Hand-over after visiting a toy brand that sells through its own web shop.

They want a toy walkie-talkie shaped like a standing robot, for children from about six. It sells in pairs, 100,000 robots a year. The price they can pay is about 8 dollars each ex works, without battery.

**What it does.** A child talks and listens on 27.125 MHz, so that it works with sets they have already sold, across a garden of 30 m. It also sends a Morse tone. The arms turn all the way round and stay where they are put; the head turns at least 45 degrees each way. It stands by itself, ready to talk, with the arms in any pose. Use is indoors or in a dry garden.

**Supply.** One 9 V block, 6LR61: 48.5 x 26.5 x 17.5 mm, studs 12.7 mm apart. Some makes are only 15.5 mm thick, and these must not rattle. The set may draw 0.25 W. The battery must need a tool to reach, and whatever fastens it in must stay with the toy.

**Size as shipped.** At most 210 mm high and 130 mm wide, and 350 g with its battery.

**Returns.** They showed me a crate of them. Most had a limb or an antenna torn off, some had lost the battery screw, and many were "dead" because the toy had been laid on its back and sent until the battery was flat. So:

- anything a child can grip holds against the 67 N pull of toy testing;
- the head takes a twist of 1 N m;
- anything that can be pushed, and the front of the speaker, takes 50 N;
- it does not send when laid on its back;
- it still works after a 1 m drop on to a hard floor.

Processes and suppliers are ours to choose.

# The design

Heights are from the floor. Depths are before or behind the seam between the two case halves.

## What a pull of 67 N turns into

A grip at a claw's root, 60 mm from the shoulder axis, pulled sideways: 67 x 0.060 = 4.0 N m at the shoulder. At the right claw's tips, 95 mm out, it is 6.4 N m. The head's stop must take 1 N m. A push of 50 N must end in the case and not in a switch or the speaker cone. Dry use means that no joint needs a seal.

## Fitting a radio into a robot

| Choice | Taken | Alternative, and why it loses |
|---|---|---|
| Case split | front and back, through the shoulder axis | left and right: the seam cuts the speaker's seat in two |
| Speaker | 57 mm | 77 mm: with 27.6 mm of torso round it and 30 mm for the arms, the robot is 135 mm wide |
| Battery | crosswise in the base | upright in the torso: 45 g sits about 70 mm higher and takes the back from the controls |
| Controls | on the back | side walls: the arms pass 1.4 mm from them, through a full circle |
| Elbows | rigid, one moulding per arm | jointed: more pieces against the 8 dollars, and more joints in the path of the pull |
| Antenna | flexible, 134 mm | telescopic: pulled out to 480 mm and gripped at its tip, it sees 67 x 367 = 24,600 N mm at the outer tube's mouth, and kinks |

The speaker's back ends 19.4 mm before the seam and the board starts at 15.5. That leaves 3.9 mm for solder joints. Parts face the rear, where the controls are.

## Shoulders that hold a pose

Each arm ends in a 14 mm peg lying in the seam, so it is trapped when the case closes. It runs in the side wall, thickened to 2.5 mm, and in a cradle rib 19 mm further in. The sideways pull at the claw's root becomes a couple of 4.0 / 0.019 = 210 N on each seat. An 18 mm flange behind the wall keeps the arm from coming straight out.

A fork grips an O-ring on the peg. The ring is 15.1 mm across in its groove and the fork 14.5, a squeeze of 0.3 mm on a 1.5 mm cord. I estimate 50 mN m of friction. With all its 17 g at the wrist, an arm would need 0.017 x 9.81 x 0.060 = 10 mN m. No wire crosses the joint, so it needs no stop.

The arms are PP, which bends before it snaps. The upper arm is 14 x 8.2 mm.

## A head that misses the antenna

The head's front corners swing at about 35.4 mm from the neck axis, and the antenna's near side is 34.7 mm away. A free head would strike it, so a lug under the head stops between two spokes at 60 degrees each way. At 10.5 mm radius, 1 N m is 95 N on the lug; over 2.6 x 8 mm that is 4.6 MPa in shear.

A 5.5 N spring presses the head on its neck ring. One screw with an 8 mm washer holds it down through a 5.6 mm hole.

## Antenna foot

The antenna's foot is screwed to a boss on the back wall. A pull of 67 N acts 9.5 mm from the boss's root: 640 N mm on a section of 14.7 mm³ is 43 MPa, as much as ABS bears. Two ribs therefore tie the boss to the torso's floor and side wall.

The antenna itself is a steel cable in a PVC sheath. Pulled sideways, it bends into line with the pull over the edge of its hole, which at a right angle takes up to 67 x 1.414 = 95 N.

## Controls that stay silent when the toy lies down

The talk button moves 2.5 mm and then lands on its pocket's floor, still 0.5 mm proud; the switch behind it has 3 mm of stroke. The code key is sunk 0.5 mm in a finger dish and bends a bronze leaf on to a contact. The volume wheel works the power switch and stands 6 mm proud. Laid on its back, the toy rests on its heels and the wheel, with the talk button about 1.8 mm clear.

## A battery door that keeps its screw

The M2.5 screw has a waisted shank and is threaded once through a tapped lip in the door. After that it turns freely and cannot fall out. It runs in a brass insert, because children's batteries are changed often. An 8 mm foam pad is squeezed 2.5 mm by a 17.5 mm cell and 0.5 mm by a 15.5 mm one.

## Radio and leads

Four transistors and leaded parts on a board with copper on one side suit the price. One stage serves as receiver and as crystal oscillator, and the speaker is also the microphone. I expect 18 mA while sending speech: 9 x 0.018 = 0.16 W.

Seven leads end in four keyed plugs, none of which fits another's socket. The battery leads take a turn round a screw tube, so a tug on the snap does not reach the board. The antenna lead is long enough to stay plugged in with the case open.

## Pieces and how they are made

At 100,000 a year every rigid plastic piece earns a mould and the sheet metal earns dies.

| Pieces | Material | Process, and what it asks |
|---|---|---|
| Front and rear shells | ABS | moulded; 1.5 mm walls, drafted, drawn away from the seam; slides for neck, antenna hole and foot pads |
| Head base and top | ABS | moulded; cemented at a lip |
| Two arms | PP | moulded; bored peg, five pockets in the back edge against sinks |
| Talk button, code key, wheel, battery door | ABS | moulded; the door's lip is then tapped |
| Grille | steel DC01, 0.5 mm | perforated flat, blanked, domed, painted; four tabs bent over |
| Key leaf and contact | phosphor bronze, 0.25 mm | stamped and bent |
| Antenna lug | brass C260 | stamped, tinned |
| Head spring | spring steel | coiled |
| Board | FR4 | etched, soldered |
| Battery pad; five labels | foam; PET | die-cut |

Bought: speaker, antenna, talk switch, potentiometer, LED, snap, connectors, O-rings, washer, insert and screws. One size of tapping screw, 2.6 x 10, serves the case, board, head and antenna.

## Closing it up, and opening it again

1. Fit grille, speaker and lamp into the front shell, then the head.
2. Screw in the finished board; plug in speaker and lamp.
3. Push the arms into their forks, which hold them while the case is open.
4. Fit insert and antenna to the rear shell, plug in its leads, and tune.
5. Close the case with four screws from behind.
6. Snap in button and key, screw on the wheel, fit battery, door and labels.

A battery change needs one screw. The four case screws open the case, once the wheel is off; button and key come away with the back.

## Verdict on each target

- **Height and width:** met as shipped, 205 mm against 210 and 114.6 against 130. The arms must be packed pointing down, as a raised right claw reaches 125.3 + 95 = 220 mm; the thicker arms must stay within 130.
- **Mass, 350 g:** the budget is 270 g with battery, but the pieces add up to about 300 g. Met on either figure; to be weighed.
- **Price:** not costed; pieces, bought parts and assembly have to be priced against the 8 dollars before release. Rigid arms, the one-sided board and the shared screw serve it.
- **27.125 MHz and 30 m:** frequency set by the crystal; talking with the sets already sold is to be tested, and so is the range, as the flexible antenna is short and costs some of it.
- **Morse tone:** the code key sends it; the tone circuit is to be tested.
- **0.25 W:** met in speech by estimate, at 0.16 W. Fed freely, the tone may take 34 mA, or 0.31 W. A larger resistor therefore feeds the tone circuit and holds the set to 24 mA on a fresh battery of about 9.6 V, 9.6 x 0.024 = 0.23 W. Its value is to be found on the bench and the draw tested there; the tone is weaker for it.
- **Battery:** tool needed and screw captive, met. A 15.5 mm cell is held by only 0.5 mm of squeeze, which the foam may lose after a thicker one; to be tested.
- **Arms and head:** full turn, and 60 degrees each way against 45, met; hold of the arms to be tested.
- **Standing:** to be tested. The pads reach from 47.6 mm before the seam to 21.5 behind, and I estimate the mass centre within 12 mm of the seam.
- **67 N pull:** missed at the claws' tips, and the weakest point of the design. Pulled sideways at a claw's tips, the arm has a lever a third to over half as long again as at the claw's root, which takes the corner at its hub past PP's limit and, with the arm forward, the rear shell past that of ABS. The rest is to be tested. With the pull at the claw's root I estimate 28 MPa where the arm leaves its hub, against about 30 for PP. With an arm held forward I estimate 40 MPa in the rear shell, against about 42 for ABS. Neither has a margin. Antenna, wheel and talk button also need the test. The arm needs a thicker root at its hub and the rear shell more ribs round the shoulders, both worked out with a margin for a pull at the claw's tips; 15 mm of width and about 50 g are left for that.
- **1 N m on the head:** estimated at 15 to 20 MPa round the stop; to be tested.
- **50 N push:** button and key land on the case; their pockets, the wheel and the grille are to be tested.
- **Silent on its back:** met, about 1.8 mm clear on a flat floor. On a soft one, the toy's weight of 3 N cannot press in the switch's 4 N spring; the code key is sunk but yields to less than 1 N, so there it is to be tested.
- **1 m drop:** to be tested.
- **Dry use:** met without seals.

To the buyer: the model that follows does not have the thicker arm roots and the added ribs yet. The arms and the rear shell hold up its release, because a child can still break them. The tone's resistor touches only the board, and its value can be settled while the moulds are being made.

design.py (build123d, millimetres) builds the pieces and their assembly, and ends with product, the parts list, where each made piece names the folder of its shop programs. Its other words: bodies: what moves as one, the first standing still; joins: how the copies of a body hold; joints: a tree, each at 0 in the pose drawn; holds_by: the pair that keeps a setting, or hand, or load; stops: copies that meet at the end of a range; springs: their two ends; cables: drawn only; order: each copy with the way it comes from, and how far; show: about six seconds of the product at work; bends: pressed aside as the other moves; yearly: how many are made in a year; spec: the ratings, loads, sizes and flows of such a product; turn: leaves its place by turning; drives: what moves each axis. Part 1 of 2:

FILE: design.py
"""A toy walkie-talkie. x runs to the robot's left, y to its back; the shells meet at y = 0."""
from functools import cache
from math import atan2, copysign, cos, degrees, hypot, radians, sin, sqrt, tan

from build123d import *


# Case; widths and heights hold at the seam. Its faces have a fine grain
WALL, RIB, EDGE_R = 1.5, 1, 1
DRAFT, PIN_DRAFT = 1, 0.5
TORSO_X, TORSO_Z0, TORSO_Z1 = 42.3, 57.3, 146
WAIST_X = 28.2
BASE_X, BASE_Z0, BASE_Z1 = 33.9, 6, 42
FOOT_X0, FOOT_X1, FOOT_Z0, FOOT_Z1 = 35, 55.3, 1.8, 22.3
LIP_T, LIP_H, LIP_PLAY, LEAD_IN = 0.65, 1.5, 0.15, 0.3

# Front shell
CHEST_Y, WAIST_Y, BASE_Y, PLATE_Y = -39.5, -29, -33.8, -35.5
BEVEL_Y, BEVEL_Z = -30.5, 140.8
PLATE_Z0, PLATE_Z1 = 27, 28.2
KNEE_Y, KNEE_Z, KNEE_R, TOE_Y, TOE_Z = -23.5, 21.7, 6, -48, 6
PAD_X, PAD_W, PAD_L = 45.3, 6.5, 4
STUD_X, STUD_Z, STUD_D, STUD_H = 20.6, 49.7, 9.2, 3.2
PANEL_Y, PANEL_Z0, PANEL_Z1, PANEL_DEPTH = -23.5, 70.6, 131.2, 0.4
FLASH_X, FLASH_Z0, FLASH_Z1, FLASH_LINE, FLASH_H = 39.2, 135.4, 140.6, 1, 0.5
FLASH_TOP_X, FLASH_W, FLASH_SLANT = 25, 7, 45.5
GRILLE_Z, WELL_D, WELL_DEPTH, MOUTH_D = 97.8, 70, 3.6, 54
LAMP_X, LAMP_Z, LAMP_CUP_D = -32, 129, 5
LAMP_SEAT_Y = CHEST_Y + 4.5
NECK_Y, NECK_D, NECK_Z = -6.4, 28.4, 152.5
ROOF_RIBS, ROOF_RIB_Z, ROOF_RIB_Y = (-9, -3, 3, 9), 133.5, -2.5  # they carry a pull on the head

# Rear shell
BACK_Y, BACK_DRAFT, HEEL_DRAFT = 22, 4, 4
HEEL_TOP_Y, HEEL_Y = 18, 24.5
BAY_X, BAY_Y, BAY_Z0, BAY_Z1, BAY_WALL = 27, -2.8, 12, 39.2, 1.2  # for a 9 V block and its snap
DOOR_X, DOOR_T, DOOR_PLAY, DOOR_SCREW_Z, EAR_W, HEAD_SINK = 29, 1.8, 0.2, 46.5, 10.5, 2.3
TONGUE_X, TONGUE_W, TONGUE_T, TONGUE_L = 15, 6, 1.1, 1.8
NOSE_D, NOSE_L, NOSE_FLARE, NICK_D = 5.6, 6, 12, 7
# The door's M2.5 screw is captive: its thread is screwed once through a tapped lip in the door, and its waist then runs free there
DOOR_SCREW_D, DOOR_PITCH, DOOR_SCREW_L, DOOR_THREAD_L, DOOR_WAIST_D, KEEPER_T = 2.5, 0.45, 10, 4, 1.9, 1.5
INSERT_D, INSERT_L = 3.5, 4
DOOR_Y, DOOR_SEAT_Y = BACK_Y - DOOR_T, BACK_Y - DOOR_T - NOSE_L

# Screws and bosses
SCREW_D, SCREW_L, PILOT_D, CLEAR_D, BOSS_D, BOSS_Y = 2.6, 10, 2, 2.9, 5.2, -15.5
TUBE_D, TUBE_BORE = 7.9, 5.5
CASE_SCREWS = [(-15, 137), (15, 137), (-13, STUD_Z), (13, STUD_Z)]

# Grille
GRILLE_D, GRILLE_T, GRILLE_RISE, GRILLE_RIM, GRILLE_BEND_R = 69.4, 0.5, 4, 1.6, 1.5
DOME_R = ((GRILLE_D / 2) ** 2 + GRILLE_RISE ** 2) / (2 * GRILLE_RISE)
DOME_Z = GRILLE_RIM + GRILLE_RISE - DOME_R
HOLE_D, HOLE_PITCH, HOLE_SLANT = 2.2, 3.4, -15.5
TAB_W, TAB_REACH = 4, 2.8

# Head
HEAD_X, HEAD_FRONT_Y, HEAD_SIDE_Y, HEAD_WALL = 25.1, -31.7, -4.5, 1.7
HEAD_BACK_X, HEAD_BACK_Y = 16, 9
CHIN_Z, HEAD_SPLIT_Z, HEAD_TOP_Z, CHIN_DRAFT, CROWN_DRAFT = 149.8, 155.3, 165.6, 10, 4
BROW_Y, BROW_Z, CROWN_Y = -29.8, 159.9, -18
EYE_X, EYE_W, EYE_H, EYE_SINK, EYE_PANEL_W, EYE_PANEL_TOP, EYE_PANEL_FOOT = 12.4, 12.4, 4.4, 0.4, 12.8, 1, 0.3
HEAD_TURN, PIVOT_D, PIVOT_ROOT_D, HEAD_FLOOR, WASHER_T = 60, 5.2, 7.4, 1.8, 0.8
STOP_R, STOP_T, STOP_ANGLE, STOP_H, SPOKE_T = 10.5, 2.6, 44, 4, 2.4
SPRING_WIRE, SPRING_D, SPRING_COILS, SPRING_FREE, SPRING_L = 0.6, 7.5, 2.5, 7.5, 4  # 5.5 N on the neck ring
SPRING_Z = NECK_Z + HEAD_FLOOR
PIVOT_Z = SPRING_Z + SPRING_L

# Arms
SHOULDER_Z, RIGHT_POSE, LEFT_POSE = 125.3, 7, 46
UPPER_ARM, FOREARM = 36.5, 27.7
ARM_X, ARM_T, ARM_W, ARM_EDGE_R = 43.7, 8.2, 14, 1.8
CLAW_T, HUB_RECESS_DEPTH = 5.8, 6.5  # claw and hub floor are as thick as will mould
ELBOW_D, WRIST_D, JOINT_T, BOLT_AF, ELBOW_BOLT_X, WRIST_BOLT_X = 18.6, 17.2, 9.5, 10.2, 57.3, 56.4
HUB_D, HUB_X0, HUB_X1, HUB_BEVEL = 32, 43, 54.6, 2
HUB_RECESS_D, HUB_BOLT_AF, HUB_BOLT_X = 24, 15, 57.3
CLAW_L, CLAW_W, CLAW_TIP_R, CLAW_GAP, CROTCH_W = 32, 30, 1.7, 3.2, 13
# Each arm is moulded in its own gesture: bend of the elbow, bend of the wrist, the claw's reach and side offset from the wrist
RIGHT_GESTURE, LEFT_GESTURE = (40.5, 19.5, 7.4, -1.1), (23, 70, 5.6, -3.4)
# An arm's two faces are closed and carry the load; solid, it is too thick to mould, so five small pockets enter its back edge
ARM_SKIN, ARM_WEB, ARM_CORE_D, JOINT_CORE_T, JOINT_CORE_H, UPPER_ARM_CORES = 2.6, 3.5, 3, 5, 8, (18.5, 26)

# Shoulders: each peg runs in two seats 19 apart, the side wall and a cradle further in
PEG_D, SPIGOT_D, PEG_BORE, PEG_PLAY, PEG_END_X, PEG_STEP_X = 14, 11, 7, 0.2, 20, 24
FLANGE_D, FLANGE_T, SEAT_T, END_PLAY = 18, 2.2, 2.5, 0.2
CRADLE_X, CRADLE_T, REAR_CRADLE_T, CRADLE_Y, CRADLE_Z0 = 22, 1.6, 2.2, -3.4, 118
# A fork grips a greased O-ring on the peg and squeezes it 20 %; it holds the arm with about 50 mN m, and keeps it in while the case is open
RING_X, RING_BORE, RING_CORD, GROOVE_D, GROOVE_W = 27, 12, 1.5, 12.1, 2
FORK_W, FORK_CHEEK, FORK_Y = 14.5, 3.5, 4.5
SEAT_X, FORK_Z0 = TORSO_X - SEAT_T, SHOULDER_Z - FORK_W / 2 - FORK_CHEEK
FLANGE_X, COLLAR_X = SEAT_X - END_PLAY / 2, TORSO_X + END_PLAY / 2

# Antenna
ANTENNA_X, ANTENNA_Y, ANTENNA_D, ANTENNA_TOP_Z = 33.6, 11, 6.3, 205
ANTENNA_Z0, ANTENNA_SCREW_Z, ANTENNA_FOOT_T = 71, 66.5, 2
LUG_T, LUG_D, LUG_L, LUG_W, LUG_EYE_D = 0.3, 6, 8, 3.8, 1.4

# Board; its upper corners are notched for the shoulders' ribs
BOARD_W, BOARD_H, BOARD_T, BOARD_R, BOARD_Z, NOTCH_X, NOTCH_Z = 76, 71, 1.2, 1.5, 97, 19, 113.5
BOARD_SCREWS, BOARD_PINS, BOARD_PIN_D, BOARD_PIN_HOLE_D = [(34, 66), (-34, 66), (6, 129)], [(-34, 109.5), (34, 109.5)], 2, 2.4
BOARD_REST, POST_D = (8, 63.7), 3.6  # a post that backs the board beside the speaker's socket
BOARD_TOP_Y = BOSS_Y + BOARD_T

# Controls, all on the back and out of the arms' sweep. Laid down, the toy rests on its heels and the wheel, 1.8 clear of the talk button
TALK_X, TALK_Z, TALK_W, TALK_H, TALK_PROUD, TALK_TRAVEL = 18, 82, 16, 20, 3, 2.5
KEY_X, KEY_Z, KEY_W, KEY_H, KEY_SUNK, KEY_TRAVEL, DISH_D, DISH_DEPTH = -18, 82, 14, 12, 0.5, 1.6, 25, 2.5
# Button and key snap into pockets from outside, and bottom on the pockets' floors
POCKET_Y, HOOK_Y, CAP_WALL, CAP_ROOF, CONTROL_PLAY, STEM_W = 8, 6.6, 1.2, 2, 0.2, 5
LEG_W, LEG_ROOT_Y, SLIT_W, BARB, BARB_L = 4, 18.5, 1.2, 0.8, 2.4
SWITCH_L, SWITCH_W, SWITCH_H, PLUNGER_W, PLUNGER_COLLAR_Y, PLUNGER_TIP_Y = 22, 9, 11, 3, 3.6, 6
SWITCH_Y = BOARD_TOP_Y + SWITCH_H
WHEEL_X, WHEEL_Z, WHEEL_D, WHEEL_PROUD, WHEEL_GAP, WHEEL_GRIPS, WHEEL_TURN = 0, 112, 22, 6, 0.6, 24, 270
WHEEL_STEM_D, WHEEL_WELL_D, WHEEL_WALL = 8, 4.6, 1.5
POT_D, POT_H, SHAFT_D, SHAFT_AF, HUB_SEAT_Y, SHAFT_END_Y, WHEEL_WEB_Y = 14, 7, 4.5, 3.2, -6.2, -3.4, -2.1
LEAF_T, LEAF_R, LEAF_ROOT_R, LEAF_PAST, SADDLE_W, SADDLE_L, SADDLE_TOE = 0.25, 0.5, 0.8, 2, 9.25, 6, 6
LEAF_W, LEAF_H, LEAF_REACH, LEAF_PRELOAD = 6, 5.5, 16, 0.3
CONTACT_W, CONTACT_H, CONTACT_REACH = 3, 3.7, 12
TANG_W, TANG_L, TANG_BACK, TANG_SLOT_L, TANG_SLOT_W = 2, 2.5, 4, 2.3, 1
LEAF_Z, CONTACT_X, CONTACT_Z = KEY_Z + LEAF_REACH, KEY_X - CONTACT_REACH, KEY_Z - LEAF_PAST / 2
LEAF_SLOTS = [(KEY_X + side * (SADDLE_W - LEAF_T) / 2, LEAF_Z + TANG_BACK) for side in (-1, 1)]
CONTACT_SLOTS = [(CONTACT_X - TANG_BACK, CONTACT_Z + side * (SADDLE_W - LEAF_T) / 2) for side in (-1, 1)]

# Speaker and leads
SPEAKER_D, SPEAKER_DEPTH, MAGNET_D, MAGNET_H = 57, 15, 26, 6
SPEAKER_Y = CHEST_Y + WELL_DEPTH + WALL
TAG_X, TAG_R, TAG_H = 4, 22, 7  # the speaker's solder tags
WIRE_D = 1  # 26 AWG
# JST headers and housings: pitch, length beyond the poles, width, height of the header, mated height
SERIES = {"XH": (2.5, 4.9, 5.75, 7, 9.8), "PH": (2, 3.9, 4.5, 6, 8)}
# No plug fits another's socket: series, poles, x and z on the board
SOCKETS = {"Battery": ("XH", 2, -22, 66), "Speaker": ("PH", 3, 2, 65.5), "Lamp": ("PH", 2, -32, 101), "Antenna": ("XH", 1, 33, 101)}
SOCKET_WALL, SOCKET_FLOOR, PLUG_KEY_W = 0.7, 1.6, 1.2
PLUG_GRIP = 0.04  # the housing's detents and the contacts' grip

# Battery: IEC 6LR61, studs 12.7 apart
CELL_L, CELL_W, CELL_T, STUD_PITCH, CELL_STUD_H = 48.5, 26.5, 17.5, 12.7, 3
SNAP_L, SNAP_W, SNAP_T = 25, 12.5, 4.5
CELL_X0, CELL_Y, CELL_Z = -(CELL_L + SNAP_T) / 2, BAY_Y + CELL_T / 2, BAY_Z0 + CELL_W / 2
BAY_Z, SNAP_X, FOAM_X = (BAY_Z0 + BAY_Z1) / 2, CELL_X0 + CELL_L, CELL_X0 + (CELL_L - CELL_STUD_H) / 2
FOAM_L, FOAM_W, FOAM_T, FOAM_R = 44, 22, 8, 2  # soft polyurethane, squeezed 2.5 by the thickest cell and 0.5 by the thinnest

# Labels
LABEL_T, LABEL_R = 0.15, 0.8
NAME_W, NAME_H, NAME_Z = 62, 15.8, 17.4
FOOT_LABEL_W, FOOT_LABEL_L, FOOT_LABEL_DOWN = 15.4, 23.5, 13.7


def facing(y, way, x=0, z=0):
    """A sketch plane at y, about (x, z), that looks to the back (way > 0) or to the front; its y is up."""
    way = 1 if way > 0 else -1
    return Plane((x, y, z), x_dir=(-way, 0, 0), z_dir=(0, way, 0))


def slab(x0, x1, z0, z1, y0, y1, draft=DRAFT):
    """A block that has these sizes at y0 and narrows toward y1."""
    with BuildPart() as block:
        with BuildSketch(facing(y0, y1 - y0, (x0 + x1) / 2, (z0 + z1) / 2)):
            Rectangle(abs(x1 - x0), z1 - z0)
        extrude(amount=abs(y1 - y0), taper=draft)
    return block.part


def post(x, z, d, y0, y1, flare=PIN_DRAFT):
    """A round post that is d across at y0 and widens toward y1."""
    length, aligned = abs(y1 - y0), (Align.CENTER, Align.CENTER, Align.MIN)
    with BuildPart(facing(y0, y1 - y0, x, z)) as round_post:
        if flare:
            Cone(d / 2, d / 2 + length * tan(radians(flare)), length, align=aligned)
        else:
            Cylinder(d / 2, length, align=aligned)
    return round_post.part


def rib(x0, x1, z0, z1, y0, y1):
    """A rib between two points of the front view, RIB thick at y0; it thickens toward y1."""
    dx, dz = (RIB / 2, 0) if x0 == x1 else (0, RIB / 2)
    return slab(x0 - dx, x1 + dx, z0 - dz, z1 + dz, y0, y1, -PIN_DRAFT)


def pilot(depth):
    """The cored hole for a tapping screw, with its lead-in, from the origin down z."""
    r = PILOT_D / 2
    return turned([(0, 0), (r + 0.3, 0), (r, -0.4), (r - depth * tan(radians(PIN_DRAFT)), -depth), (0, -depth)])


def across(points, x0=-60, x1=60):
    """A side profile of (y, z) points, drawn from x0 to x1."""
    with BuildPart() as prism:
        with BuildSketch(Plane.YZ.offset(x0)):
            Polygon(*points, align=None)
        extrude(amount=x1 - x0, dir=(1, 0, 0))
    return prism.part


def turned(points, axis=Axis.Z):
    """A body of revolution from (radius, height) points about z, or (x, radius) points about x."""
    with BuildPart() as body:
        with BuildSketch(Plane.XZ):
            Polygon(*points, align=None)
        revolve(axis=axis)
    return body.part


def ring(bore, outside, height):
    return turned([(bore / 2, 0), (outside / 2, 0), (outside / 2, height), (bore / 2, height)])


def softened(shape, *cuts, radius=EDGE_R):
    """The shape less the cuts, with all edges rounded but those that lie in the seam."""
    with BuildPart() as soft:
        add(shape)
        for cut in cuts:
            add(cut, mode=Mode.SUBTRACT)
        if radius:
            fillet([e for e in soft.edges() if abs(e.center().Y) > 0.01], radius)
    return soft.part


def over_slope(y0, z0, y1, z1, inset, x0=-60, x1=60):
    """All that lies over the slope through two (y, z) points, lowered square to itself by inset."""
    rate = (z1 - z0) / (y1 - y0)
    drop = inset * hypot(1, rate)
    near, far = min(y0, y1) - 4, max(y0, y1) + 4
    top = max(z0, z1) + 8 + 4 * abs(rate)
    return across([(near, z0 + (near - y0) * rate - drop), (far, z0 + (far - y0) * rate - drop), (far, top), (near, top)], x0, x1)


def seam_band(inset, y, lead_in=0):
    """The outline of the seam, drawn in by inset, from the seam to y."""
    i = inset
    half = [(FOOT_X0 + i, BASE_Z0 + i), (FOOT_X0 + i, FOOT_Z0 + i), (FOOT_X1 - i, FOOT_Z0 + i), (FOOT_X1 - i, FOOT_Z1 - i), (BASE_X - i, FOOT_Z1 - i),
            (BASE_X - i, BASE_Z1 - i), (WAIST_X - i, BASE_Z1 - i), (WAIST_X - i, TORSO_Z0 + i), (TORSO_X - i, TORSO_Z0 + i), (TORSO_X - i, TORSO_Z1 - i)]
    with BuildPart() as band:
        with BuildSketch(facing(0, y)) as outline:
            Polygon(*half, *[(-x, z) for x, z in reversed(half)], align=None)
            if inset < WALL:
                fillet(outline.vertices(), 0.5)
        extrude(amount=abs(y))
        if lead_in:
            chamfer(band.edges().group_by(Axis.Y)[0], lead_in)
    return band.part


def shoulder_corners(play):
    """Where the lip and its rebate are left out, so that the seats keep their whole wall."""
    return [slab(side * (NOTCH_X - play), side * (TORSO_X + 1), NOTCH_Z - play, TORSO_Z1 + 1, 1, -LIP_H - 1, 0) for side in (-1, 1)]


def toe(side, inset, radius):
    """The front of a foot with its web to the base; the instep blends into the top at the knee."""
    i = inset
    at_knee = lambda e: abs(e.center().Y - KNEE_Y) < 3 and abs(e.tangent_at().X) > 0.99
    off_web = lambda point: abs(point.X) > FOOT_X0 + 5 or point.Y < PLATE_Y - 1 or point.Z < BASE_Z0 - 2
    with BuildPart() as foot:
        add(slab(side * (FOOT_X0 + i), side * (FOOT_X1 - i), FOOT_Z0 + i, FOOT_Z1 - i, 0, TOE_Y + 1.5 * i))
        add(slab(side * (BASE_X - 5), side * (FOOT_X0 + 5), BASE_Z0 + i, FOOT_Z1 - i, 0, PLATE_Y + i))
        add(over_slope(KNEE_Y, KNEE_Z, TOE_Y, TOE_Z, i), mode=Mode.SUBTRACT)
        fillet(foot.edges().filter_by(at_knee), KNEE_R - i)
        if radius:
            fillet([e for e in foot.edges() if e.center().Y < -0.01 and off_web(e.center()) and not at_knee(e)], radius)
    return foot.part


@cache
def front_form(inset):
    """Chest, waist, base and toes: the outside, or with inset the room within."""
    i, radius = inset, 0 if inset else EDGE_R
    step = across([(PLATE_Y - 1, PLATE_Z0 - i), (PLATE_Y + i, PLATE_Z0 - i), (BASE_Y + i, PLATE_Z1 - i), (BASE_Y + i, BASE_Z1 + 1), (PLATE_Y - 1, BASE_Z1 + 1)])
    with BuildPart() as form:
        add(softened(slab(-TORSO_X + i, TORSO_X - i, TORSO_Z0 + i, TORSO_Z1 - i, 0, CHEST_Y + i), over_slope(CHEST_Y, BEVEL_Z, BEVEL_Y, TORSO_Z1 + BEVEL_Y * tan(radians(DRAFT)), i), radius=radius))
        add(softened(slab(-WAIST_X + i, WAIST_X - i, BASE_Z1 - 6, TORSO_Z0 + 6, 0, WAIST_Y + i), radius=radius / 2))
        add(softened(slab(-BASE_X + i, BASE_X - i, BASE_Z0 + i, BASE_Z1 - i, 0, PLATE_Y + i), step, radius=radius * 0.7))
        add([toe(side, i, radius) for side in (-1, 1)])
    return form.part


@cache
def rear_form(inset):
    """Back, waist, base and heels: the outside, or with inset the room within."""
    i, radius = inset, 0 if inset else EDGE_R
    heel_back = over_slope(HEEL_TOP_Y, FOOT_Z1 - 1, HEEL_Y, FOOT_Z0 + 2, i)
    with BuildPart() as form:
        add(softened(slab(-TORSO_X + i, TORSO_X - i, TORSO_Z0 + i, TORSO_Z1 - i, 0, BACK_Y - i, BACK_DRAFT), radius=radius))
        add(softened(slab(-WAIST_X + i, WAIST_X - i, BASE_Z1 - 6, TORSO_Z0 + 6, 0, BACK_Y - i), radius=radius / 2))
        add(softened(slab(-BASE_X + i, BASE_X - i, BASE_Z0 + i, BASE_Z1 - i, 0, BACK_Y - i), radius=radius * 0.7))
        for side in (-1, 1):
            add(softened(slab(side * (FOOT_X0 + i), side * (FOOT_X1 - i), FOOT_Z0 + i, FOOT_Z1 - i, 0, HEEL_Y + 2, HEEL_DRAFT), heel_back, radius=radius))
            add(slab(side * (BASE_X - 5), side * (FOOT_X0 + 5), BASE_Z0 + i, FOOT_Z1 - i, 0, HEEL_TOP_Y - 1 - i, HEEL_DRAFT))
    return form.part


def sole_pads(y):
    """A small pad under each foot."""
    with BuildPart() as pads:
        with BuildSketch():
            with Locations((-PAD_X, y), (PAD_X, y)):
                RectangleRounded(PAD_W, PAD_L, 0.8)
        for face in pads.pending_faces[:]:
            extrude(face, amount=FOOT_Z0 + WALL, taper=-2)
    return pads.part


def chest_flash():
    """The lightning flash in low relief: a framed bar along the top, and a band that runs down behind the grille."""
    run = 1 / tan(radians(FLASH_SLANT))
    slant = lambda x, z: (x + (z - FLASH_Z0) * run, z)
    low = lambda x: (-FLASH_X, FLASH_Z0 - (FLASH_X + x) / run)
    inner, outer = FLASH_TOP_X, FLASH_TOP_X + FLASH_W
    with BuildPart() as flash:
        with BuildSketch(facing(CHEST_Y + 0.3, -1)):
            Polygon((-FLASH_X, FLASH_Z0), slant(inner, FLASH_Z0), low(inner), low(outer + FLASH_LINE), slant(outer + FLASH_LINE, FLASH_Z1), (-FLASH_X, FLASH_Z1), align=None)
        extrude(amount=FLASH_H + 0.3)
        with BuildSketch(facing(CHEST_Y - 0.1, -1)):
            z0, z1, x0 = FLASH_Z0 + FLASH_LINE, FLASH_Z1 - FLASH_LINE, FLASH_LINE - FLASH_X
            edge = inner + 1.4 * FLASH_LINE
            Polygon((x0, z0), slant(edge, z0), (x0, FLASH_Z0 - (edge - x0) / run), (x0, FLASH_Z0 - (outer - 0.4 - x0) / run), slant(outer - 0.4, z1), (x0, z1), align=None)
        extrude(amount=FLASH_H, mode=Mode.SUBTRACT)
    return flash.part


def peg_seats():
    """Round seats for the arms' pegs, in the side walls and in the cradles."""
    with BuildPart() as seats:
        for x, diameter in ((SEAT_X - 0.5, PEG_D), (CRADLE_X - 2, SPIGOT_D)):
            with BuildSketch(Plane.YZ.shift_origin((0, 0, SHOULDER_Z)).offset(x)):
                Circle((diameter + PEG_PLAY) / 2)
            extrude(amount=4)
        mirror(about=Plane.YZ)
    return seats.part


def seat_pad(side, y):
    """Thickens the side wall at a peg, and gives the flange a square face to run on."""
    half = FLANGE_D / 2 + 0.5
    return slab(side * SEAT_X, side * (TORSO_X + 1), SHOULDER_Z - half, SHOULDER_Z + half, 0, y, -PIN_DRAFT)


def shoulder_rib(x, z0, z1, y0, y1, draft=-PIN_DRAFT, thick=CRADLE_T):
    return slab(x - thick / 2, x + thick / 2, z0, z1, y0, y1, draft)


def open_slot(x, width, mouth):
    """A slot across a shoulder's rib, from the peg's axis out to the rib's edge at y = mouth, where it is flared."""
    way = copysign(1, mouth)
    side = [(0, width / 2), (mouth - 1.5 * way, width / 2 + 0.03), (mouth + way, width / 2 + 1.2)]
    return across([(y, SHOULDER_Z + z) for y, z in side] + [(y, SHOULDER_Z - z) for y, z in reversed(side)], x - 2, x + 2)


def ring_fork(x):
    """The room in the fork that grips a peg's O-ring."""
    with BuildPart() as room:
        add(open_slot(x, FORK_W, FORK_Y))
        with BuildSketch(Plane.YZ.shift_origin((0, 0, SHOULDER_Z)).offset(x)):
            Circle(FORK_W / 2)
        extrude(amount=2, both=True)
    return room.part


def stop_wall(a0, a1, root, tip):
    """A curved wall about the neck's axis, between two angles from straight ahead."""
    inner, outer = STOP_R - STOP_T / 2, STOP_R + STOP_T / 2
    with BuildPart() as wall:
        with BuildSketch(Plane.XZ.rotated((0, 0, a0 - 90))):
            Polygon((inner, root), (outer, root), (outer - 0.1, tip), (inner + 0.1, tip), align=None)
        revolve(axis=Axis.Z, revolution_arc=a1 - a0)
    return wall.part


def neck():
    """The ring that the head rides on, and its pivot post. Two spokes between them stop the head, and a web braces the post."""
    root, r, step, foot = TORSO_Z1 - 0.6, NECK_D / 2, NECK_Z - 0.5, TORSO_Z1 + 0.7
    spoke = across([(-1.2, root), (SPOKE_T + 1.2, root), (SPOKE_T + 1.2, foot - 1.2), (SPOKE_T, foot), (SPOKE_T - 0.1, step), (0.04, step), (-0.02, foot), (-1.2, foot - 1.2)], 0, r - HEAD_WALL / 2)
    with BuildPart() as collar:
        add(spoke, rotation=(0, 0, HEAD_TURN + STOP_ANGLE / 2 - 90))
        mirror(about=Plane.YZ)
        add(turned([(r - HEAD_WALL - 0.1, root), (r + 0.1, root), (r, NECK_Z - 0.3), (r - 0.3, NECK_Z), (r - HEAD_WALL + 0.3, NECK_Z), (r - HEAD_WALL, NECK_Z - 0.3)]))
        add(turned([(0, root), (PIVOT_ROOT_D / 2, root), (PIVOT_D / 2 + 0.06, step), (PIVOT_D / 2, PIVOT_Z - 0.3), (PIVOT_D / 2 - 0.3, PIVOT_Z), (0, PIVOT_Z)]))
        with BuildSketch(Plane((0, STOP_T - STOP_R, root))):
            Rectangle(HEAD_WALL, STOP_R - STOP_T + r - HEAD_WALL / 2, align=(Align.CENTER, Align.MIN))
        extrude(amount=step - root, taper=DRAFT)
        add(slab(-r - 1, r + 1, root - 1, TORSO_Z1 + 0.1, -NECK_Y, r + 1, 0), mode=Mode.SUBTRACT)
    return Pos(0, NECK_Y, 0) * collar.part


@cache
def front_skin():
    """The front shell as seen from outside."""
    with BuildPart() as skin:
        add(front_form(0))
        add(chest_flash())
        for side in (-1, 1):
            add(softened(post(side * STUD_X, STUD_Z, STUD_D, WAIST_Y - STUD_H, WAIST_Y + 1, 2), radius=0.4))
            face_x = TORSO_X - PANEL_DEPTH + (CHEST_Y - 1) * tan(radians(DRAFT))
            add(slab(side * face_x, side * (TORSO_X + 4), PANEL_Z0, PANEL_Z1, CHEST_Y - 1, PANEL_Y), mode=Mode.SUBTRACT)
        add(post(0, GRILLE_Z, WELL_D, CHEST_Y + WELL_DEPTH, CHEST_Y - 1, 2), mode=Mode.SUBTRACT)
        add(post(LAMP_X, LAMP_Z, LAMP_CUP_D - 1.2, CHEST_Y + 2, CHEST_Y - 1, 16), mode=Mode.SUBTRACT)
    return skin.part


@cache
def make_front_shell():
    inside = CHEST_Y + 1
    with BuildPart() as shell:
        add(front_skin())
        with BuildPart(mode=Mode.SUBTRACT):
            add(seam_band(WALL - LIP_T - LIP_PLAY, -LIP_H - 0.2))  # rebate for the rear shell's lip
            add(shoulder_corners(0), mode=Mode.SUBTRACT)
            add(front_form(WALL))
            for side in (-1, 1):
                add(post(side * STUD_X, STUD_Z, STUD_D - 2 * WALL, WAIST_Y - STUD_H + WALL, WAIST_Y + 3, 2))
            # Back of the grille's well, with a ring that centres the speaker
            add(post(0, GRILLE_Z, WELL_D + 2 * WALL, SPEAKER_Y, inside, 2), mode=Mode.SUBTRACT)
            add(post(0, GRILLE_Z, SPEAKER_D + 0.7 + 2 * RIB, SPEAKER_Y + 2.5, inside), mode=Mode.SUBTRACT)
            add(post(0, GRILLE_Z, SPEAKER_D + 0.5, SPEAKER_Y, SPEAKER_Y + 3, DRAFT))
            add(post(LAMP_X, LAMP_Z, 6, LAMP_SEAT_Y, inside, DRAFT), mode=Mode.SUBTRACT)
            # Bosses for the case screws and posts for the board
            for x, z in CASE_SCREWS + BOARD_SCREWS:
                add(post(x, z, BOSS_D, BOSS_Y, inside), mode=Mode.SUBTRACT)
            for x, z in BOARD_PINS + [BOARD_REST]:
                add(post(x, z, POST_D, BOSS_Y, inside), mode=Mode.SUBTRACT)
            for x, z in BOARD_PINS:
                add(post(x, z, BOARD_PIN_D - 0.2, BOARD_TOP_Y + 0.8, BOSS_Y - 1, 2), mode=Mode.SUBTRACT)
            # Ribs tie the board's lower posts to the side walls, carry the arms' pegs and brace the roof
            for x, z in BOARD_SCREWS[:2]:
                add(rib(x, copysign(TORSO_X, x), z, z, BOSS_Y - 1.5, inside), mode=Mode.SUBTRACT)
            for side in (-1, 1):
                add(seat_pad(side, inside), mode=Mode.SUBTRACT)
                add(shoulder_rib(side * CRADLE_X, CRADLE_Z0, TORSO_Z1, CRADLE_Y - 0.2, inside), mode=Mode.SUBTRACT)
                add(shoulder_rib(side * RING_X, FORK_Z0, TORSO_Z1, 0, inside), mode=Mode.SUBTRACT)
            for x in ROOF_RIBS:
                gusset = across([(inside, ROOF_RIB_Z), (BEVEL_Y, ROOF_RIB_Z), (0, TORSO_Z1 - WALL - 3), (0, TORSO_Z1), (inside, TORSO_Z1)])
                add(rib(x, x, ROOF_RIB_Z - 1, TORSO_Z1, ROOF_RIB_Y, inside) & gusset, mode=Mode.SUBTRACT)
        for side in (-1, 1):  # the forks' cheeks reach past the seam
            add(shoulder_rib(side * RING_X, FORK_Z0, 2 * SHOULDER_Z - FORK_Z0, 0, FORK_Y, DRAFT))
            add(ring_fork(side * RING_X), mode=Mode.SUBTRACT)
        for x, z in CASE_SCREWS + BOARD_SCREWS:
            floor = SPEAKER_Y if hypot(x, z - GRILLE_Z) < WELL_D / 2 else (CHEST_Y if z > TORSO_Z0 else WAIST_Y) + WALL
            add(facing(BOSS_Y, 1, x, z) * pilot(BOSS_Y - floor), mode=Mode.SUBTRACT)
        add(post(0, GRILLE_Z, MOUTH_D, CHEST_Y, SPEAKER_Y + 1, DRAFT), mode=Mode.SUBTRACT)
        add(post(LAMP_X, LAMP_Z, 3.2, CHEST_Y, LAMP_SEAT_Y + 1, 0), mode=Mode.SUBTRACT)  # seat for a 3 mm LED
        with BuildSketch(facing(CHEST_Y + WELL_DEPTH, 1, 0, GRILLE_Z)):  # slots for the grille's tabs
            with PolarLocations(GRILLE_D / 2 - 0.6, 4):
                Rectangle(1.6, TAB_W + 0.8)
        extrude(amount=WALL + 1, mode=Mode.SUBTRACT)
        add(peg_seats(), mode=Mode.SUBTRACT)
        add(sole_pads(TOE_Y + PAD_L / 2 + 0.4))
        add(neck())
        add(Pos(0, NECK_Y, PIVOT_Z) * pilot(PIVOT_Z - TORSO_Z1), mode=Mode.SUBTRACT)
    return shell.part


def door_outline(play):
    """The battery door with its ear, grown by play."""
    with BuildSketch(facing(DOOR_Y, 1)) as outline:
        with Locations((0, BAY_Z)):
            RectangleRounded(2 * (DOOR_X + play), BAY_Z1 - BAY_Z0 + 0.8 + 2 * play, 1 + play)
        with Locations((0, DOOR_SCREW_Z - EAR_W / 2)):
            SlotOverall(2 * (EAR_W + play), EAR_W + 2 * play, rotation=90)
    return outline.sketch


def cap_block(x, z, w, h, grown, y, draft):
    """The plan of a push button as it is at its barbs, grown on all sides and drawn back to y."""
    return slab(x - w / 2 - grown, x + w / 2 + grown, z - h / 2 - grown, z + h / 2 + grown, HOOK_Y, y, draft)


BUTTONS = {"talk": (TALK_X, TALK_Z, TALK_W, TALK_H), "key": (KEY_X, KEY_Z, KEY_W, KEY_H)}


def bay():
    return slab(-BAY_X, BAY_X, BAY_Z0, BAY_Z1, BAY_Y, BACK_Y + 1, -PIN_DRAFT)


def key_dish():
    """A finger dish round the sunken key."""
    return post(KEY_X, KEY_Z, DISH_D, BACK_Y - DISH_DEPTH, BACK_Y + 1, 45)


def pocket(x, z, w, h):
    """A push button's pocket; a window between the two ledges of its floor passes the legs and the stem."""
    with BuildPart() as room:
        add(cap_block(x, z, w, h, CONTROL_PLAY, BACK_Y + 1, -PIN_DRAFT))
        for side in (-1, 1):
            add(slab(x - w, x + w, *sorted((z + side * (LEG_W / 2 + SLIT_W), z + side * h)), HOOK_Y, POCKET_Y), mode=Mode.SUBTRACT)
    return room.part


@cache
def rear_skin():
    """The rear shell as seen from outside, with the battery bay, the wells of the case screws and the controls' pockets."""
    with BuildPart() as skin:
        add(rear_form(0))
        add(bay(), mode=Mode.SUBTRACT)
        extrude(door_outline(DOOR_PLAY), amount=DOOR_T + 1, mode=Mode.SUBTRACT)
        add(post(0, DOOR_SCREW_Z + EAR_W / 2, NICK_D, DOOR_Y, BACK_Y + 1, 5), mode=Mode.SUBTRACT)  # for a fingernail
        for x, z in CASE_SCREWS:
            add(post(x, z, TUBE_BORE, BOSS_Y + WALL, BACK_Y + 1), mode=Mode.SUBTRACT)
        add(post(0, DOOR_SCREW_Z, NOSE_D + 1, DOOR_SEAT_Y, DOOR_Y + 0.5, NOSE_FLARE + 1), mode=Mode.SUBTRACT)
        add(post(0, DOOR_SCREW_Z, INSERT_D, DOOR_SEAT_Y - INSERT_L - 1.5, DOOR_SEAT_Y + 1, 0), mode=Mode.SUBTRACT)
        add(key_dish(), mode=Mode.SUBTRACT)
        add([pocket(*button) for button in BUTTONS.values()], mode=Mode.SUBTRACT)
    return skin.part


def rear_cradle(x, button):
    """A rib from the back and the roof whose cheeks reach round a peg's inner end. Its heel stands on the whole depth of a button's pocket."""
    _, z, _, h = BUTTONS[button]
    inside, top, heel = BACK_Y - 1, TORSO_Z1 - WALL - 1, z + h / 2 + CONTROL_PLAY + CAP_WALL
    sunk = heel - CAP_WALL / 2
    with BuildPart() as cradle:
        add(shoulder_rib(x, sunk, TORSO_Z1, CRADLE_Y, inside, thick=REAR_CRADLE_T))
        add(across([(CRADLE_Y, FORK_Z0), (HOOK_Y, heel), (HOOK_Y, sunk), (inside, sunk), (inside, top), (0, TORSO_Z1 - 1), (0, top), (CRADLE_Y, top - 1)]), mode=Mode.INTERSECT)
        add(key_dish(), mode=Mode.SUBTRACT)
        add(open_slot(x, SPIGOT_D + PEG_PLAY, CRADLE_Y), mode=Mode.SUBTRACT)
    return cradle.part


@cache
def make_rear_shell():
    inside, foot_y, bore = BACK_Y - 1, ANTENNA_Y + ANTENNA_FOOT_T / 2, WHEEL_STEM_D / 2 + 0.4
    with BuildPart() as shell:
        add(rear_skin())
        with BuildPart(mode=Mode.SUBTRACT):
            add(rear_form(WALL))
            # Walls of the bay, the seat of the door's ear, and the boss of its insert
            add(slab(-BAY_X - BAY_WALL, BAY_X + BAY_WALL, BAY_Z0 - BAY_WALL, BAY_Z1 + BAY_WALL, 0, inside, -PIN_DRAFT), mode=Mode.SUBTRACT)
            add(slab(-BASE_X, BASE_X, BAY_Z0 - BAY_WALL, BAY_Z1 + 1, DOOR_Y - 1.2, inside, 0), mode=Mode.SUBTRACT)
            add(slab(-EAR_W / 2 - 1.6, EAR_W / 2 + 1.6, BAY_Z1 + 1, DOOR_SCREW_Z + (EAR_W + NICK_D) / 2 + 1.6, DOOR_Y - 1.6, inside, 0), mode=Mode.SUBTRACT)
            add(post(0, DOOR_SCREW_Z, NOSE_D + 3.2, DOOR_SEAT_Y - WALL, inside, NOSE_FLARE), mode=Mode.SUBTRACT)
            add(post(0, DOOR_SCREW_Z, 2 * INSERT_D, DOOR_SEAT_Y - INSERT_L - 2.8, inside, DRAFT), mode=Mode.SUBTRACT)
            # The antenna's boss, braced to the floor and the side wall
            add(post(ANTENNA_X, ANTENNA_SCREW_Z, BOSS_D, foot_y, inside), mode=Mode.SUBTRACT)
            add(rib(ANTENNA_X, ANTENNA_X, TORSO_Z0, ANTENNA_SCREW_Z, foot_y + 0.5, inside), mode=Mode.SUBTRACT)
            add(rib(ANTENNA_X, TORSO_X, ANTENNA_SCREW_Z, ANTENNA_SCREW_Z, foot_y + 0.5, inside), mode=Mode.SUBTRACT)
            # Walls of the pockets and the dish, a collar for the wheel's stem, and the pegs' seats
            add([cap_block(*button, CONTROL_PLAY + CAP_WALL, inside, -PIN_DRAFT) for button in BUTTONS.values()], mode=Mode.SUBTRACT)
            add(post(KEY_X, KEY_Z, DISH_D + 1.4, BACK_Y - DISH_DEPTH - WALL, inside, 45), mode=Mode.SUBTRACT)
            add(post(WHEEL_X, WHEEL_Z, 2 * (bore + CAP_WALL), BACK_Y - 4, inside, DRAFT), mode=Mode.SUBTRACT)
            add([seat_pad(side, inside) for side in (-1, 1)], mode=Mode.SUBTRACT)
        add([rear_cradle(-CRADLE_X, "key"), rear_cradle(CRADLE_X, "talk")])
        with BuildPart():  # the bay's floor lies before the seam
            add(slab(-BAY_X - BAY_WALL, BAY_X + BAY_WALL, BAY_Z0 - BAY_WALL, BAY_Z1 + BAY_WALL, 0, BAY_Y - BAY_WALL, PIN_DRAFT))
            add(bay(), mode=Mode.SUBTRACT)
        with BuildPart():  # tubes that reach the front shell's bosses
            for x, z in CASE_SCREWS:
                add(post(x, z, TUBE_D, BOSS_Y, inside))
                add(post(x, z, TUBE_BORE, BOSS_Y + WALL, BACK_Y + 1), mode=Mode.SUBTRACT)
                add(post(x, z, CLEAR_D, BOSS_Y - 1, BOSS_Y + WALL + 1, 0), mode=Mode.SUBTRACT)
        with BuildPart():  # locating lip
            add(seam_band(WALL - LIP_T, -LIP_H, LEAD_IN))
            add(seam_band(WALL, -LIP_H - 1), mode=Mode.SUBTRACT)
            add(shoulder_corners(LEAD_IN), mode=Mode.SUBTRACT)
        add(peg_seats(), mode=Mode.SUBTRACT)
        add(facing(BACK_Y, 1, WHEEL_X, WHEEL_Z) * turned([(0, 1), (bore + 1.5, 1), (bore, -0.5), (bore + 0.05, -5), (0, -5)]), mode=Mode.SUBTRACT)
        add(facing(foot_y, -1, ANTENNA_X, ANTENNA_SCREW_Z) * pilot(BACK_Y - WALL - foot_y), mode=Mode.SUBTRACT)
        add(slab(SNAP_X - CELL_STUD_H - 0.5, BAY_X - 0.3, CELL_Z - 1, CELL_Z + 8, BAY_Y - 2, BAY_Y + 1, 0), mode=Mode.SUBTRACT)  # the snap's plug is fed through here
        for side in (-1, 1):  # slots that take the door's tongues
            half = TONGUE_W / 2 + 0.5
            add(slab(side * TONGUE_X - half, side * TONGUE_X + half, BAY_Z0 - 3, BAY_Z0 + 0.5, BAY_Y - 2, DOOR_Y + DOOR_PLAY, PIN_DRAFT), mode=Mode.SUBTRACT)
        with Locations((ANTENNA_X, ANTENNA_Y, TORSO_Z1)):
            Hole(ANTENNA_D / 2 + 0.1, 4)
        add(sole_pads(HEEL_Y - PAD_L - 1))
    return shell.part


@cache
def make_battery_door(keeper_d=DOOR_SCREW_D):
    seat = BACK_Y - HEAD_SINK
    with BuildPart() as door:
        extrude(door_outline(0), amount=DOOR_T)
        for side in (-1, 1):
            root, face = BAY_Z0 - 0.4, DOOR_Y - TONGUE_T
            tongue = [(face + 0.2, root - TONGUE_L), (DOOR_Y, root - TONGUE_L), (DOOR_Y, root + 2.4), (face, root + 0.8), (face, root - 1)]
            add(across(tongue, side * TONGUE_X - TONGUE_W / 2, side * TONGUE_X + TONGUE_W / 2))
        # A nose bears on the insert; it sinks the screw's head, and has room behind its lip for the whole thread
        add(post(0, DOOR_SCREW_Z, NOSE_D, DOOR_SEAT_Y, DOOR_Y + 0.5, NOSE_FLARE))
        add(post(0, DOOR_SCREW_Z, TUBE_BORE, seat, BACK_Y + 1, 3), mode=Mode.SUBTRACT)
        add(post(0, DOOR_SCREW_Z, CLEAR_D, seat - KEEPER_T, DOOR_SEAT_Y - 1), mode=Mode.SUBTRACT)
        add(post(0, DOOR_SCREW_Z, keeper_d, DOOR_SEAT_Y, BACK_Y, 0), mode=Mode.SUBTRACT)  # tapped M2.5
        with BuildSketch(facing(BACK_Y, -1, 0, BAY_Z1 - 6)):  # finger grooves
            with GridLocations(1, 2.4, 1, 3):
                SlotOverall(16, 1.2)
        extrude(amount=0.4, mode=Mode.SUBTRACT)
    return door.part


def make_battery_pad():
    with BuildPart() as pad:
        with BuildSketch():
            RectangleRounded(FOAM_L, FOAM_W, FOAM_R)
        extrude(amount=FOAM_T)
    return pad.part


def grille_holes():
    """Centres of the holes, in staggered rows that run out through the rim; the root of each tab stays whole."""
    count, turn = int(GRILLE_D / HOLE_PITCH), radians(HOLE_SLANT)
    grid = [((k + row % 2 / 2) * HOLE_PITCH, row * HOLE_PITCH * sqrt(3) / 2) for row in range(-count, count) for k in range(-count, count)]
    spots = [(u * cos(turn) - v * sin(turn), u * sin(turn) + v * cos(turn)) for u, v in grid]
    at_tab = lambda x, y: hypot(x, y) > GRILLE_D / 2 - GRILLE_BEND_R and min(abs(x), abs(y)) < (TAB_W + HOLE_D) / 2
    return [spot for spot in spots if hypot(*spot) < (GRILLE_D + HOLE_D) / 2 and not at_tab(*spot)]


def dome(inset, z0):
    """The grille's solid form, from z0 to its crown, drawn in by inset; its rim stands on z = 0."""
    r = GRILLE_D / 2
    with BuildPart() as form:
        with BuildSketch(Plane.XZ) as profile:
            with Locations((0, DOME_Z)):
                Circle(DOME_R - inset)
            with Locations((0, z0)):
                Rectangle(r - inset, 20, align=Align.MIN, mode=Mode.INTERSECT)
            fillet(profile.vertices().group_by(Axis.X)[-1].sort_by(Axis.Y)[-1], GRILLE_BEND_R - inset)
        revolve(axis=Axis.Z)
    return form.part


@cache
def make_grille(tabs_bent=True):
    r, under = GRILLE_D / 2, -WALL - GRILLE_T
    depth = under if tabs_bent else under - (TAB_REACH - GRILLE_T)
    with BuildPart() as grille:
        add(dome(0, depth))
        add(dome(GRILLE_T, depth - 1), mode=Mode.SUBTRACT)
        if tabs_bent:
            add(turned([(r - TAB_REACH, under), (r - 0.2, under), (r - 0.2, -WALL), (r - TAB_REACH, -WALL)]))
        with BuildSketch():  # the skirt is cut back to four tabs
            Circle(r + 2)
            Rectangle(GRILLE_D + 2, TAB_W, mode=Mode.SUBTRACT)
            Rectangle(TAB_W, GRILLE_D + 2, mode=Mode.SUBTRACT)
        extrude(amount=depth - 1, mode=Mode.SUBTRACT)
        with Locations(grille_holes()):
            Cylinder(HOLE_D / 2, 10, align=(Align.CENTER, Align.CENTER, Align.MIN), mode=Mode.SUBTRACT)
    return grille.part


def head_form(inset, height, draft):
    """The head's plan, drawn in by inset, from its split upward (height > 0) or downward."""
    half = [(HEAD_X, HEAD_FRONT_Y), (HEAD_X, HEAD_SIDE_Y), (HEAD_BACK_X, HEAD_BACK_Y)]
    way = 1 if height > 0 else -1
    with BuildPart() as form:
        with BuildSketch(Plane((0, 0, HEAD_SPLIT_Z), x_dir=(way, 0, 0), z_dir=(0, 0, way))):
            Polygon(*half, *[(-x, y) for x, y in reversed(half)], align=None)
            if inset:
                offset(amount=-inset, kind=Kind.INTERSECTION)
        extrude(amount=abs(height), taper=draft)
    return form.part


def crown_form(inset):
    with BuildPart() as form:
        add(head_form(inset, HEAD_TOP_Z - HEAD_SPLIT_Z - inset, CROWN_DRAFT))
        add(over_slope(HEAD_FRONT_Y, HEAD_SPLIT_Z, BROW_Y, BROW_Z, inset * 0.9), mode=Mode.SUBTRACT)
        add(over_slope(BROW_Y, BROW_Z, CROWN_Y, HEAD_TOP_Z, inset * 1.1), mode=Mode.SUBTRACT)
    return form.part


def off_split(shape):
    return [e for e in shape.edges() if abs(e.center().Z - HEAD_SPLIT_Z) > 0.01]


@cache
def head_top_skin():
    with BuildPart() as skin:
        add(crown_form(0))
        fillet(off_split(skin), 0.8)
        for side in (-1, 1):  # each eye is sunk in the brow, and a sunken panel runs on over it
            x0, x1 = side * EYE_X - EYE_PANEL_W / 2, side * EYE_X + EYE_PANEL_W / 2
            add(over_slope(HEAD_FRONT_Y, HEAD_SPLIT_Z, BROW_Y, BROW_Z, EYE_SINK, x0, x1), mode=Mode.SUBTRACT)
            add(over_slope(BROW_Y, BROW_Z - EYE_PANEL_FOOT, CROWN_Y, HEAD_TOP_Z - EYE_PANEL_TOP, 0, x0, x1) & slab(x0 - 1, x1 + 1, HEAD_SPLIT_Z, HEAD_TOP_Z + 2, HEAD_FRONT_Y - 1, CROWN_Y, 0), mode=Mode.SUBTRACT)
    return skin.part


@cache
def make_head_top():
    with BuildPart() as top:
        add(head_top_skin())
        add(crown_form(HEAD_WALL), mode=Mode.SUBTRACT)
    return top.part


def under_chin(inset):
    """All that lies under the head's underside, which rises from the chin and is level further back."""
    low, level = CHIN_Z + inset, NECK_Z + inset
    return across([(HEAD_FRONT_Y - 1, low - 0.2), (HEAD_SIDE_Y - 1, level), (HEAD_BACK_Y + 1, level), (HEAD_BACK_Y + 1, low - 5), (HEAD_FRONT_Y - 1, low - 5)])


def neck_seat(inset):
    r, top = NECK_D / 2 + 0.3 + inset, NECK_Z + inset
    return Pos(0, NECK_Y, 0) * turned([(0, top - 5), (r + 0.2, top - 5), (r, top), (0, top)])


@cache
def head_base_skin():
    with BuildPart() as skin:
        add(head_form(0, CHIN_Z - 1 - HEAD_SPLIT_Z, CHIN_DRAFT))
        add(under_chin(0), mode=Mode.SUBTRACT)
        fillet([e for e in off_split(skin) if e.length < 2 * HEAD_X - 8 or e.center().Y < HEAD_SIDE_Y - 2], 0.6)
        add(neck_seat(0), mode=Mode.SUBTRACT)
        add(Pos(0, NECK_Y, 0) * stop_wall(-STOP_ANGLE / 2, STOP_ANGLE / 2, NECK_Z + 1, NECK_Z - STOP_H))  # stop lug
    return skin.part

@cache
def make_head_base():
    inside = HEAD_WALL + LIP_PLAY + 1.1
    with BuildPart() as base:
        add(head_base_skin())
        with BuildPart(mode=Mode.SUBTRACT):
            add(head_form(inside, CHIN_Z - HEAD_SPLIT_Z, CROWN_DRAFT))
            add([under_chin(HEAD_FLOOR), neck_seat(HEAD_FLOOR)], mode=Mode.SUBTRACT)
        with BuildPart():  # lip that the head top is cemented over
            add(head_form(HEAD_WALL + LIP_PLAY, LIP_H, CROWN_DRAFT))
            add(head_form(inside, LIP_H + 1, 0), mode=Mode.SUBTRACT)
            add(slab(-HEAD_X, HEAD_X, HEAD_SPLIT_Z - 1, HEAD_TOP_Z, HEAD_FRONT_Y, HEAD_FRONT_Y + inside + 0.5, 0), mode=Mode.SUBTRACT)
        with Locations((0, NECK_Y, SPRING_Z)):
            Hole(PIVOT_D / 2 + 0.2, HEAD_FLOOR + 1)
    return base.part


def make_head_spring():
    return ring(SPRING_D - 2 * SPRING_WIRE, SPRING_D, SPRING_L)


def along(start, length, angle, side=0):
    """The (y, z) point at length from start, at an angle forward from hanging, and side above that line."""
    a = radians(angle)
    return (start[0] - length * sin(a) - side * cos(a), start[1] - length * cos(a) + side * sin(a))


ELBOW = along((0, 0), UPPER_ARM, 0)
ARM_PARTING_X = ARM_X + 3.6


def limb(outline, thickness, edge):
    """An outline on the arm's parting, drafted to both faces, with rounded edges."""
    with BuildPart() as link:
        extrude(outline, amount=ARM_X + thickness - ARM_PARTING_X, taper=2)
        extrude(outline, amount=ARM_X - ARM_PARTING_X, taper=2)
        ends = link.faces().sort_by(Axis.X)
        fillet(ends[0].edges() + ends[-1].edges(), edge)
    return link.part


def arm_plane(x, at=(0, 0), angle=0):
    """A sketch plane square to the shoulder axis, whose own x runs along a link at that angle."""
    a = radians(angle)
    return Plane((x, *at), x_dir=(0, -sin(a), -cos(a)), z_dir=(1, 0, 0))


def bolt(plane, across_flats, height):
    """An imitation hexagon head."""
    crown, slope = across_flats / 2 - 0.7, tan(radians(30))
    with BuildPart() as head:
        with BuildSketch():
            RegularPolygon(across_flats / 2, 6, major_radius=False, rotation=30)
        extrude(amount=height, taper=1.5)
        fillet(head.edges().group_by(Axis.Z)[1], 1)
        add(turned([(crown, height), (crown + 3, height - 3 * slope), (crown + 3, height + 1), (crown, height + 1)]), mode=Mode.SUBTRACT)
    return plane * head.part


def claw_outline(root, angle):
    knee, tip = CLAW_W / 2, CLAW_GAP / 2 + CLAW_TIP_R
    with BuildSketch(arm_plane(ARM_PARTING_X, root, angle)) as claw:
        half = [(0.8, 0), (2.5, CROTCH_W / 2 + 0.6), (CLAW_L, tip - CLAW_TIP_R - 0.3), (CLAW_L + 1, tip + CLAW_TIP_R - 0.4), (-0.5, knee), (-6, 3)]
        Polygon(*half[1:], *[(a, -b) for a, b in reversed(half[1:])], half[0], align=None)
        corners = lambda k: [v for v in claw.vertices() if abs(v.X - half[k][0]) < 0.01]
        for k, radius in ((0, 10), (1, 4.5), (2, CLAW_TIP_R - 0.1), (3, CLAW_TIP_R - 0.1), (4, 2.5)):
            fillet(corners(k), radius)
    return claw.sketch


def peg():
    """Still solid, along x from its inner end: spigot, groove for the O-ring, flange, journal and collar."""
    spigot, r, rim, near, far, back = SPIGOT_D / 2, PEG_D / 2, FLANGE_D / 2, RING_X - GROOVE_W / 2, RING_X + GROOVE_W / 2, FLANGE_X - FLANGE_T
    return turned([(PEG_END_X, 0), (PEG_END_X, spigot - LEAD_IN), (PEG_END_X + LEAD_IN, spigot), (PEG_STEP_X - 0.5, spigot), (PEG_STEP_X + 1, r),
                   (near, r), (near, GROOVE_D / 2), (far, GROOVE_D / 2), (far, r), (back - 1, r), (back, r + 1), (back + 0.1, rim),
                   (FLANGE_X - LEAD_IN, rim), (FLANGE_X, rim - LEAD_IN), (FLANGE_X, r), (COLLAR_X, r), (COLLAR_X, rim), (HUB_X0 + 0.4, rim + 1.5), (HUB_X0 + 0.4, 0)], Axis.X)


def arm_core(centre, thick, high, reach):
    """A core from behind that ends at reach before the (y, z) centre."""
    with BuildPart() as core:
        with BuildSketch(facing(centre[0] - reach, 1, ARM_X + ARM_SKIN + thick / 2, centre[1])):
            RectangleRounded(thick, high, 1.4)
        extrude(amount=reach + ELBOW_D, taper=-PIN_DRAFT)
    return core.part


def arm_pockets(elbow_bend):
    """One in the forearm, two in the upper arm and one in each joint; they leave a web between them and at the front edge."""
    on_forearm = lambda length, side=0: along(ELBOW, length, elbow_bend, side)
    wrist = on_forearm(FOREARM)
    with BuildPart() as cores:
        add(arm_core(on_forearm(FOREARM / 2), ARM_CORE_D, ELBOW[1] - wrist[1] - JOINT_CORE_H - 2 * ARM_WEB, ARM_W / 2 + 1))
        add(over_slope(*on_forearm(0, ARM_W / 2), *on_forearm(FOREARM, ARM_W / 2), ARM_WEB), mode=Mode.SUBTRACT)
        add([arm_core((0, -down), ARM_CORE_D, ARM_CORE_D, ARM_W / 2 - ARM_WEB) for down in UPPER_ARM_CORES])
        add([arm_core(centre, JOINT_CORE_T, JOINT_CORE_H, width / 2 - ARM_WEB) for centre, width in ((ELBOW, ELBOW_D), (wrist, WRIST_D))])
    return cores.part


def arm(elbow_bend, wrist_bend, reach, side):
    """An arm on the left of the shoulder axis, upper arm hanging."""
    wrist, claw_angle = along(ELBOW, FOREARM, elbow_bend), elbow_bend + wrist_bend
    hub_r, floor, bore_end = HUB_D / 2, HUB_X1 - HUB_RECESS_DEPTH, HUB_BOLT_X - 4
    with BuildPart() as whole:
        with BuildSketch(Plane.XZ) as drum:
            Polygon((HUB_X0 - 0.3, 0), (HUB_X1, 0), (HUB_X1, hub_r - HUB_BEVEL - 0.3), (HUB_X1 - HUB_BEVEL, hub_r - 0.25), (ARM_PARTING_X, hub_r), (HUB_X0, hub_r - 0.2), align=None)
            fillet([v for v in drum.vertices() if v.Y > 1 and abs(v.X - ARM_PARTING_X) > 0.01], 1.4)
        revolve(axis=Axis.X)
        for start, length, angle in (((0, 0), UPPER_ARM, 0), (ELBOW, FOREARM, elbow_bend)):
            with BuildSketch(arm_plane(ARM_PARTING_X, start, angle), mode=Mode.PRIVATE) as bar:
                Rectangle(length, ARM_W, align=(Align.MIN, Align.CENTER))
            add(limb(bar.sketch, ARM_T, ARM_EDGE_R))
        for centre, diameter, top in ((ELBOW, ELBOW_D, ELBOW_BOLT_X), (wrist, WRIST_D, WRIST_BOLT_X)):
            with BuildSketch(arm_plane(ARM_PARTING_X, centre), mode=Mode.PRIVATE) as joint:
                Circle(diameter / 2)
            add(limb(joint.sketch, JOINT_T, 1.2))
            add(bolt(arm_plane(ARM_X + JOINT_T - 1, centre), BOLT_AF, top - ARM_X - JOINT_T + 1))
        add(limb(claw_outline(along(wrist, reach, claw_angle, side), claw_angle), CLAW_T, 1.1))
        add(turned([(floor, 0), (HUB_X1 + 1, 0), (HUB_X1 + 1, HUB_RECESS_D / 2), (floor, HUB_RECESS_D / 2 - 0.3)], Axis.X), mode=Mode.SUBTRACT)
        add(bolt(arm_plane(floor - 1), HUB_BOLT_AF, HUB_BOLT_X - floor + 1))
        add(peg())
        add(arm_pockets(elbow_bend), mode=Mode.SUBTRACT)
        add(turned([(PEG_END_X - 1, 0), (bore_end, 0), (bore_end, PEG_BORE / 2 - 0.3), (PEG_END_X - 1, PEG_BORE / 2)], Axis.X), mode=Mode.SUBTRACT)
    return whole.part


@cache
def make_left_arm():
    return arm(*LEFT_GESTURE)


@cache
def make_right_arm():
    with BuildPart() as right:
        add(mirror(arm(*RIGHT_GESTURE), about=Plane.YZ, mode=Mode.PRIVATE))
    return right.part


def label(width, height):
    with BuildPart() as film:
        with BuildSketch():
            RectangleRounded(width, height, LABEL_R)
        extrude(amount=LABEL_T)
    return film.part


def make_name_label():
    return label(NAME_W, NAME_H)


def make_foot_label():
    return label(FOOT_LABEL_W, FOOT_LABEL_L)


def make_eye_label():
    return label(EYE_W, EYE_H)


def on_slope(x, y0, z0, y1, z1, distance):
    """A place on a face that slopes up and back, at a distance from its first point toward its second."""
    length = hypot(y1 - y0, z1 - z0)
    tilt = degrees(atan2(abs(z1 - z0), abs(y1 - y0)))
    return Location((x, y0 + (y1 - y0) * distance / length, z0 + (z1 - z0) * distance / length), (tilt, 0, 0))


def make_antenna():
    """The bought flexible antenna: a sheathed cable with a blunt tip and a flat foot."""
    r, top = ANTENNA_D / 2, ANTENNA_TOP_Z
    with BuildPart() as antenna:
        add(turned([(0, ANTENNA_Z0), (r, ANTENNA_Z0), (r, top - 2.2), (r - 0.7, top - 0.7), (r - 2.2, top), (0, top)]))
        add(slab(-2.8, 2.8, ANTENNA_SCREW_Z - 3.2, ANTENNA_Z0 + 0.5, -ANTENNA_FOOT_T / 2, ANTENNA_FOOT_T / 2, 0))
        add(post(0, ANTENNA_SCREW_Z, CLEAR_D, -2, 2, 0), mode=Mode.SUBTRACT)
    return antenna.part


def make_antenna_lug():
    with BuildPart() as lug:
        with BuildSketch():
            Circle(LUG_D / 2)
            SlotCenterPoint((LUG_L / 2, 0), (LUG_L, 0), LUG_W)
            Circle(CLEAR_D / 2, mode=Mode.SUBTRACT)
            with Locations((LUG_L, 0)):
                Circle(LUG_EYE_D / 2, mode=Mode.SUBTRACT)
        extrude(amount=LUG_T)
    return lug.part


def on_board(x, z):
    """A place in the product as it lies on the board, seen from the parts' side."""
    return (-x, z - BOARD_Z)


def board_corners():
    half = [(BOARD_W / 2, BOARD_Z - BOARD_H / 2), (BOARD_W / 2, NOTCH_Z), (NOTCH_X, NOTCH_Z), (NOTCH_X, BOARD_Z + BOARD_H / 2)]
    return [on_board(-x, z) for x, z in half] + [on_board(x, z) for x, z in reversed(half)]
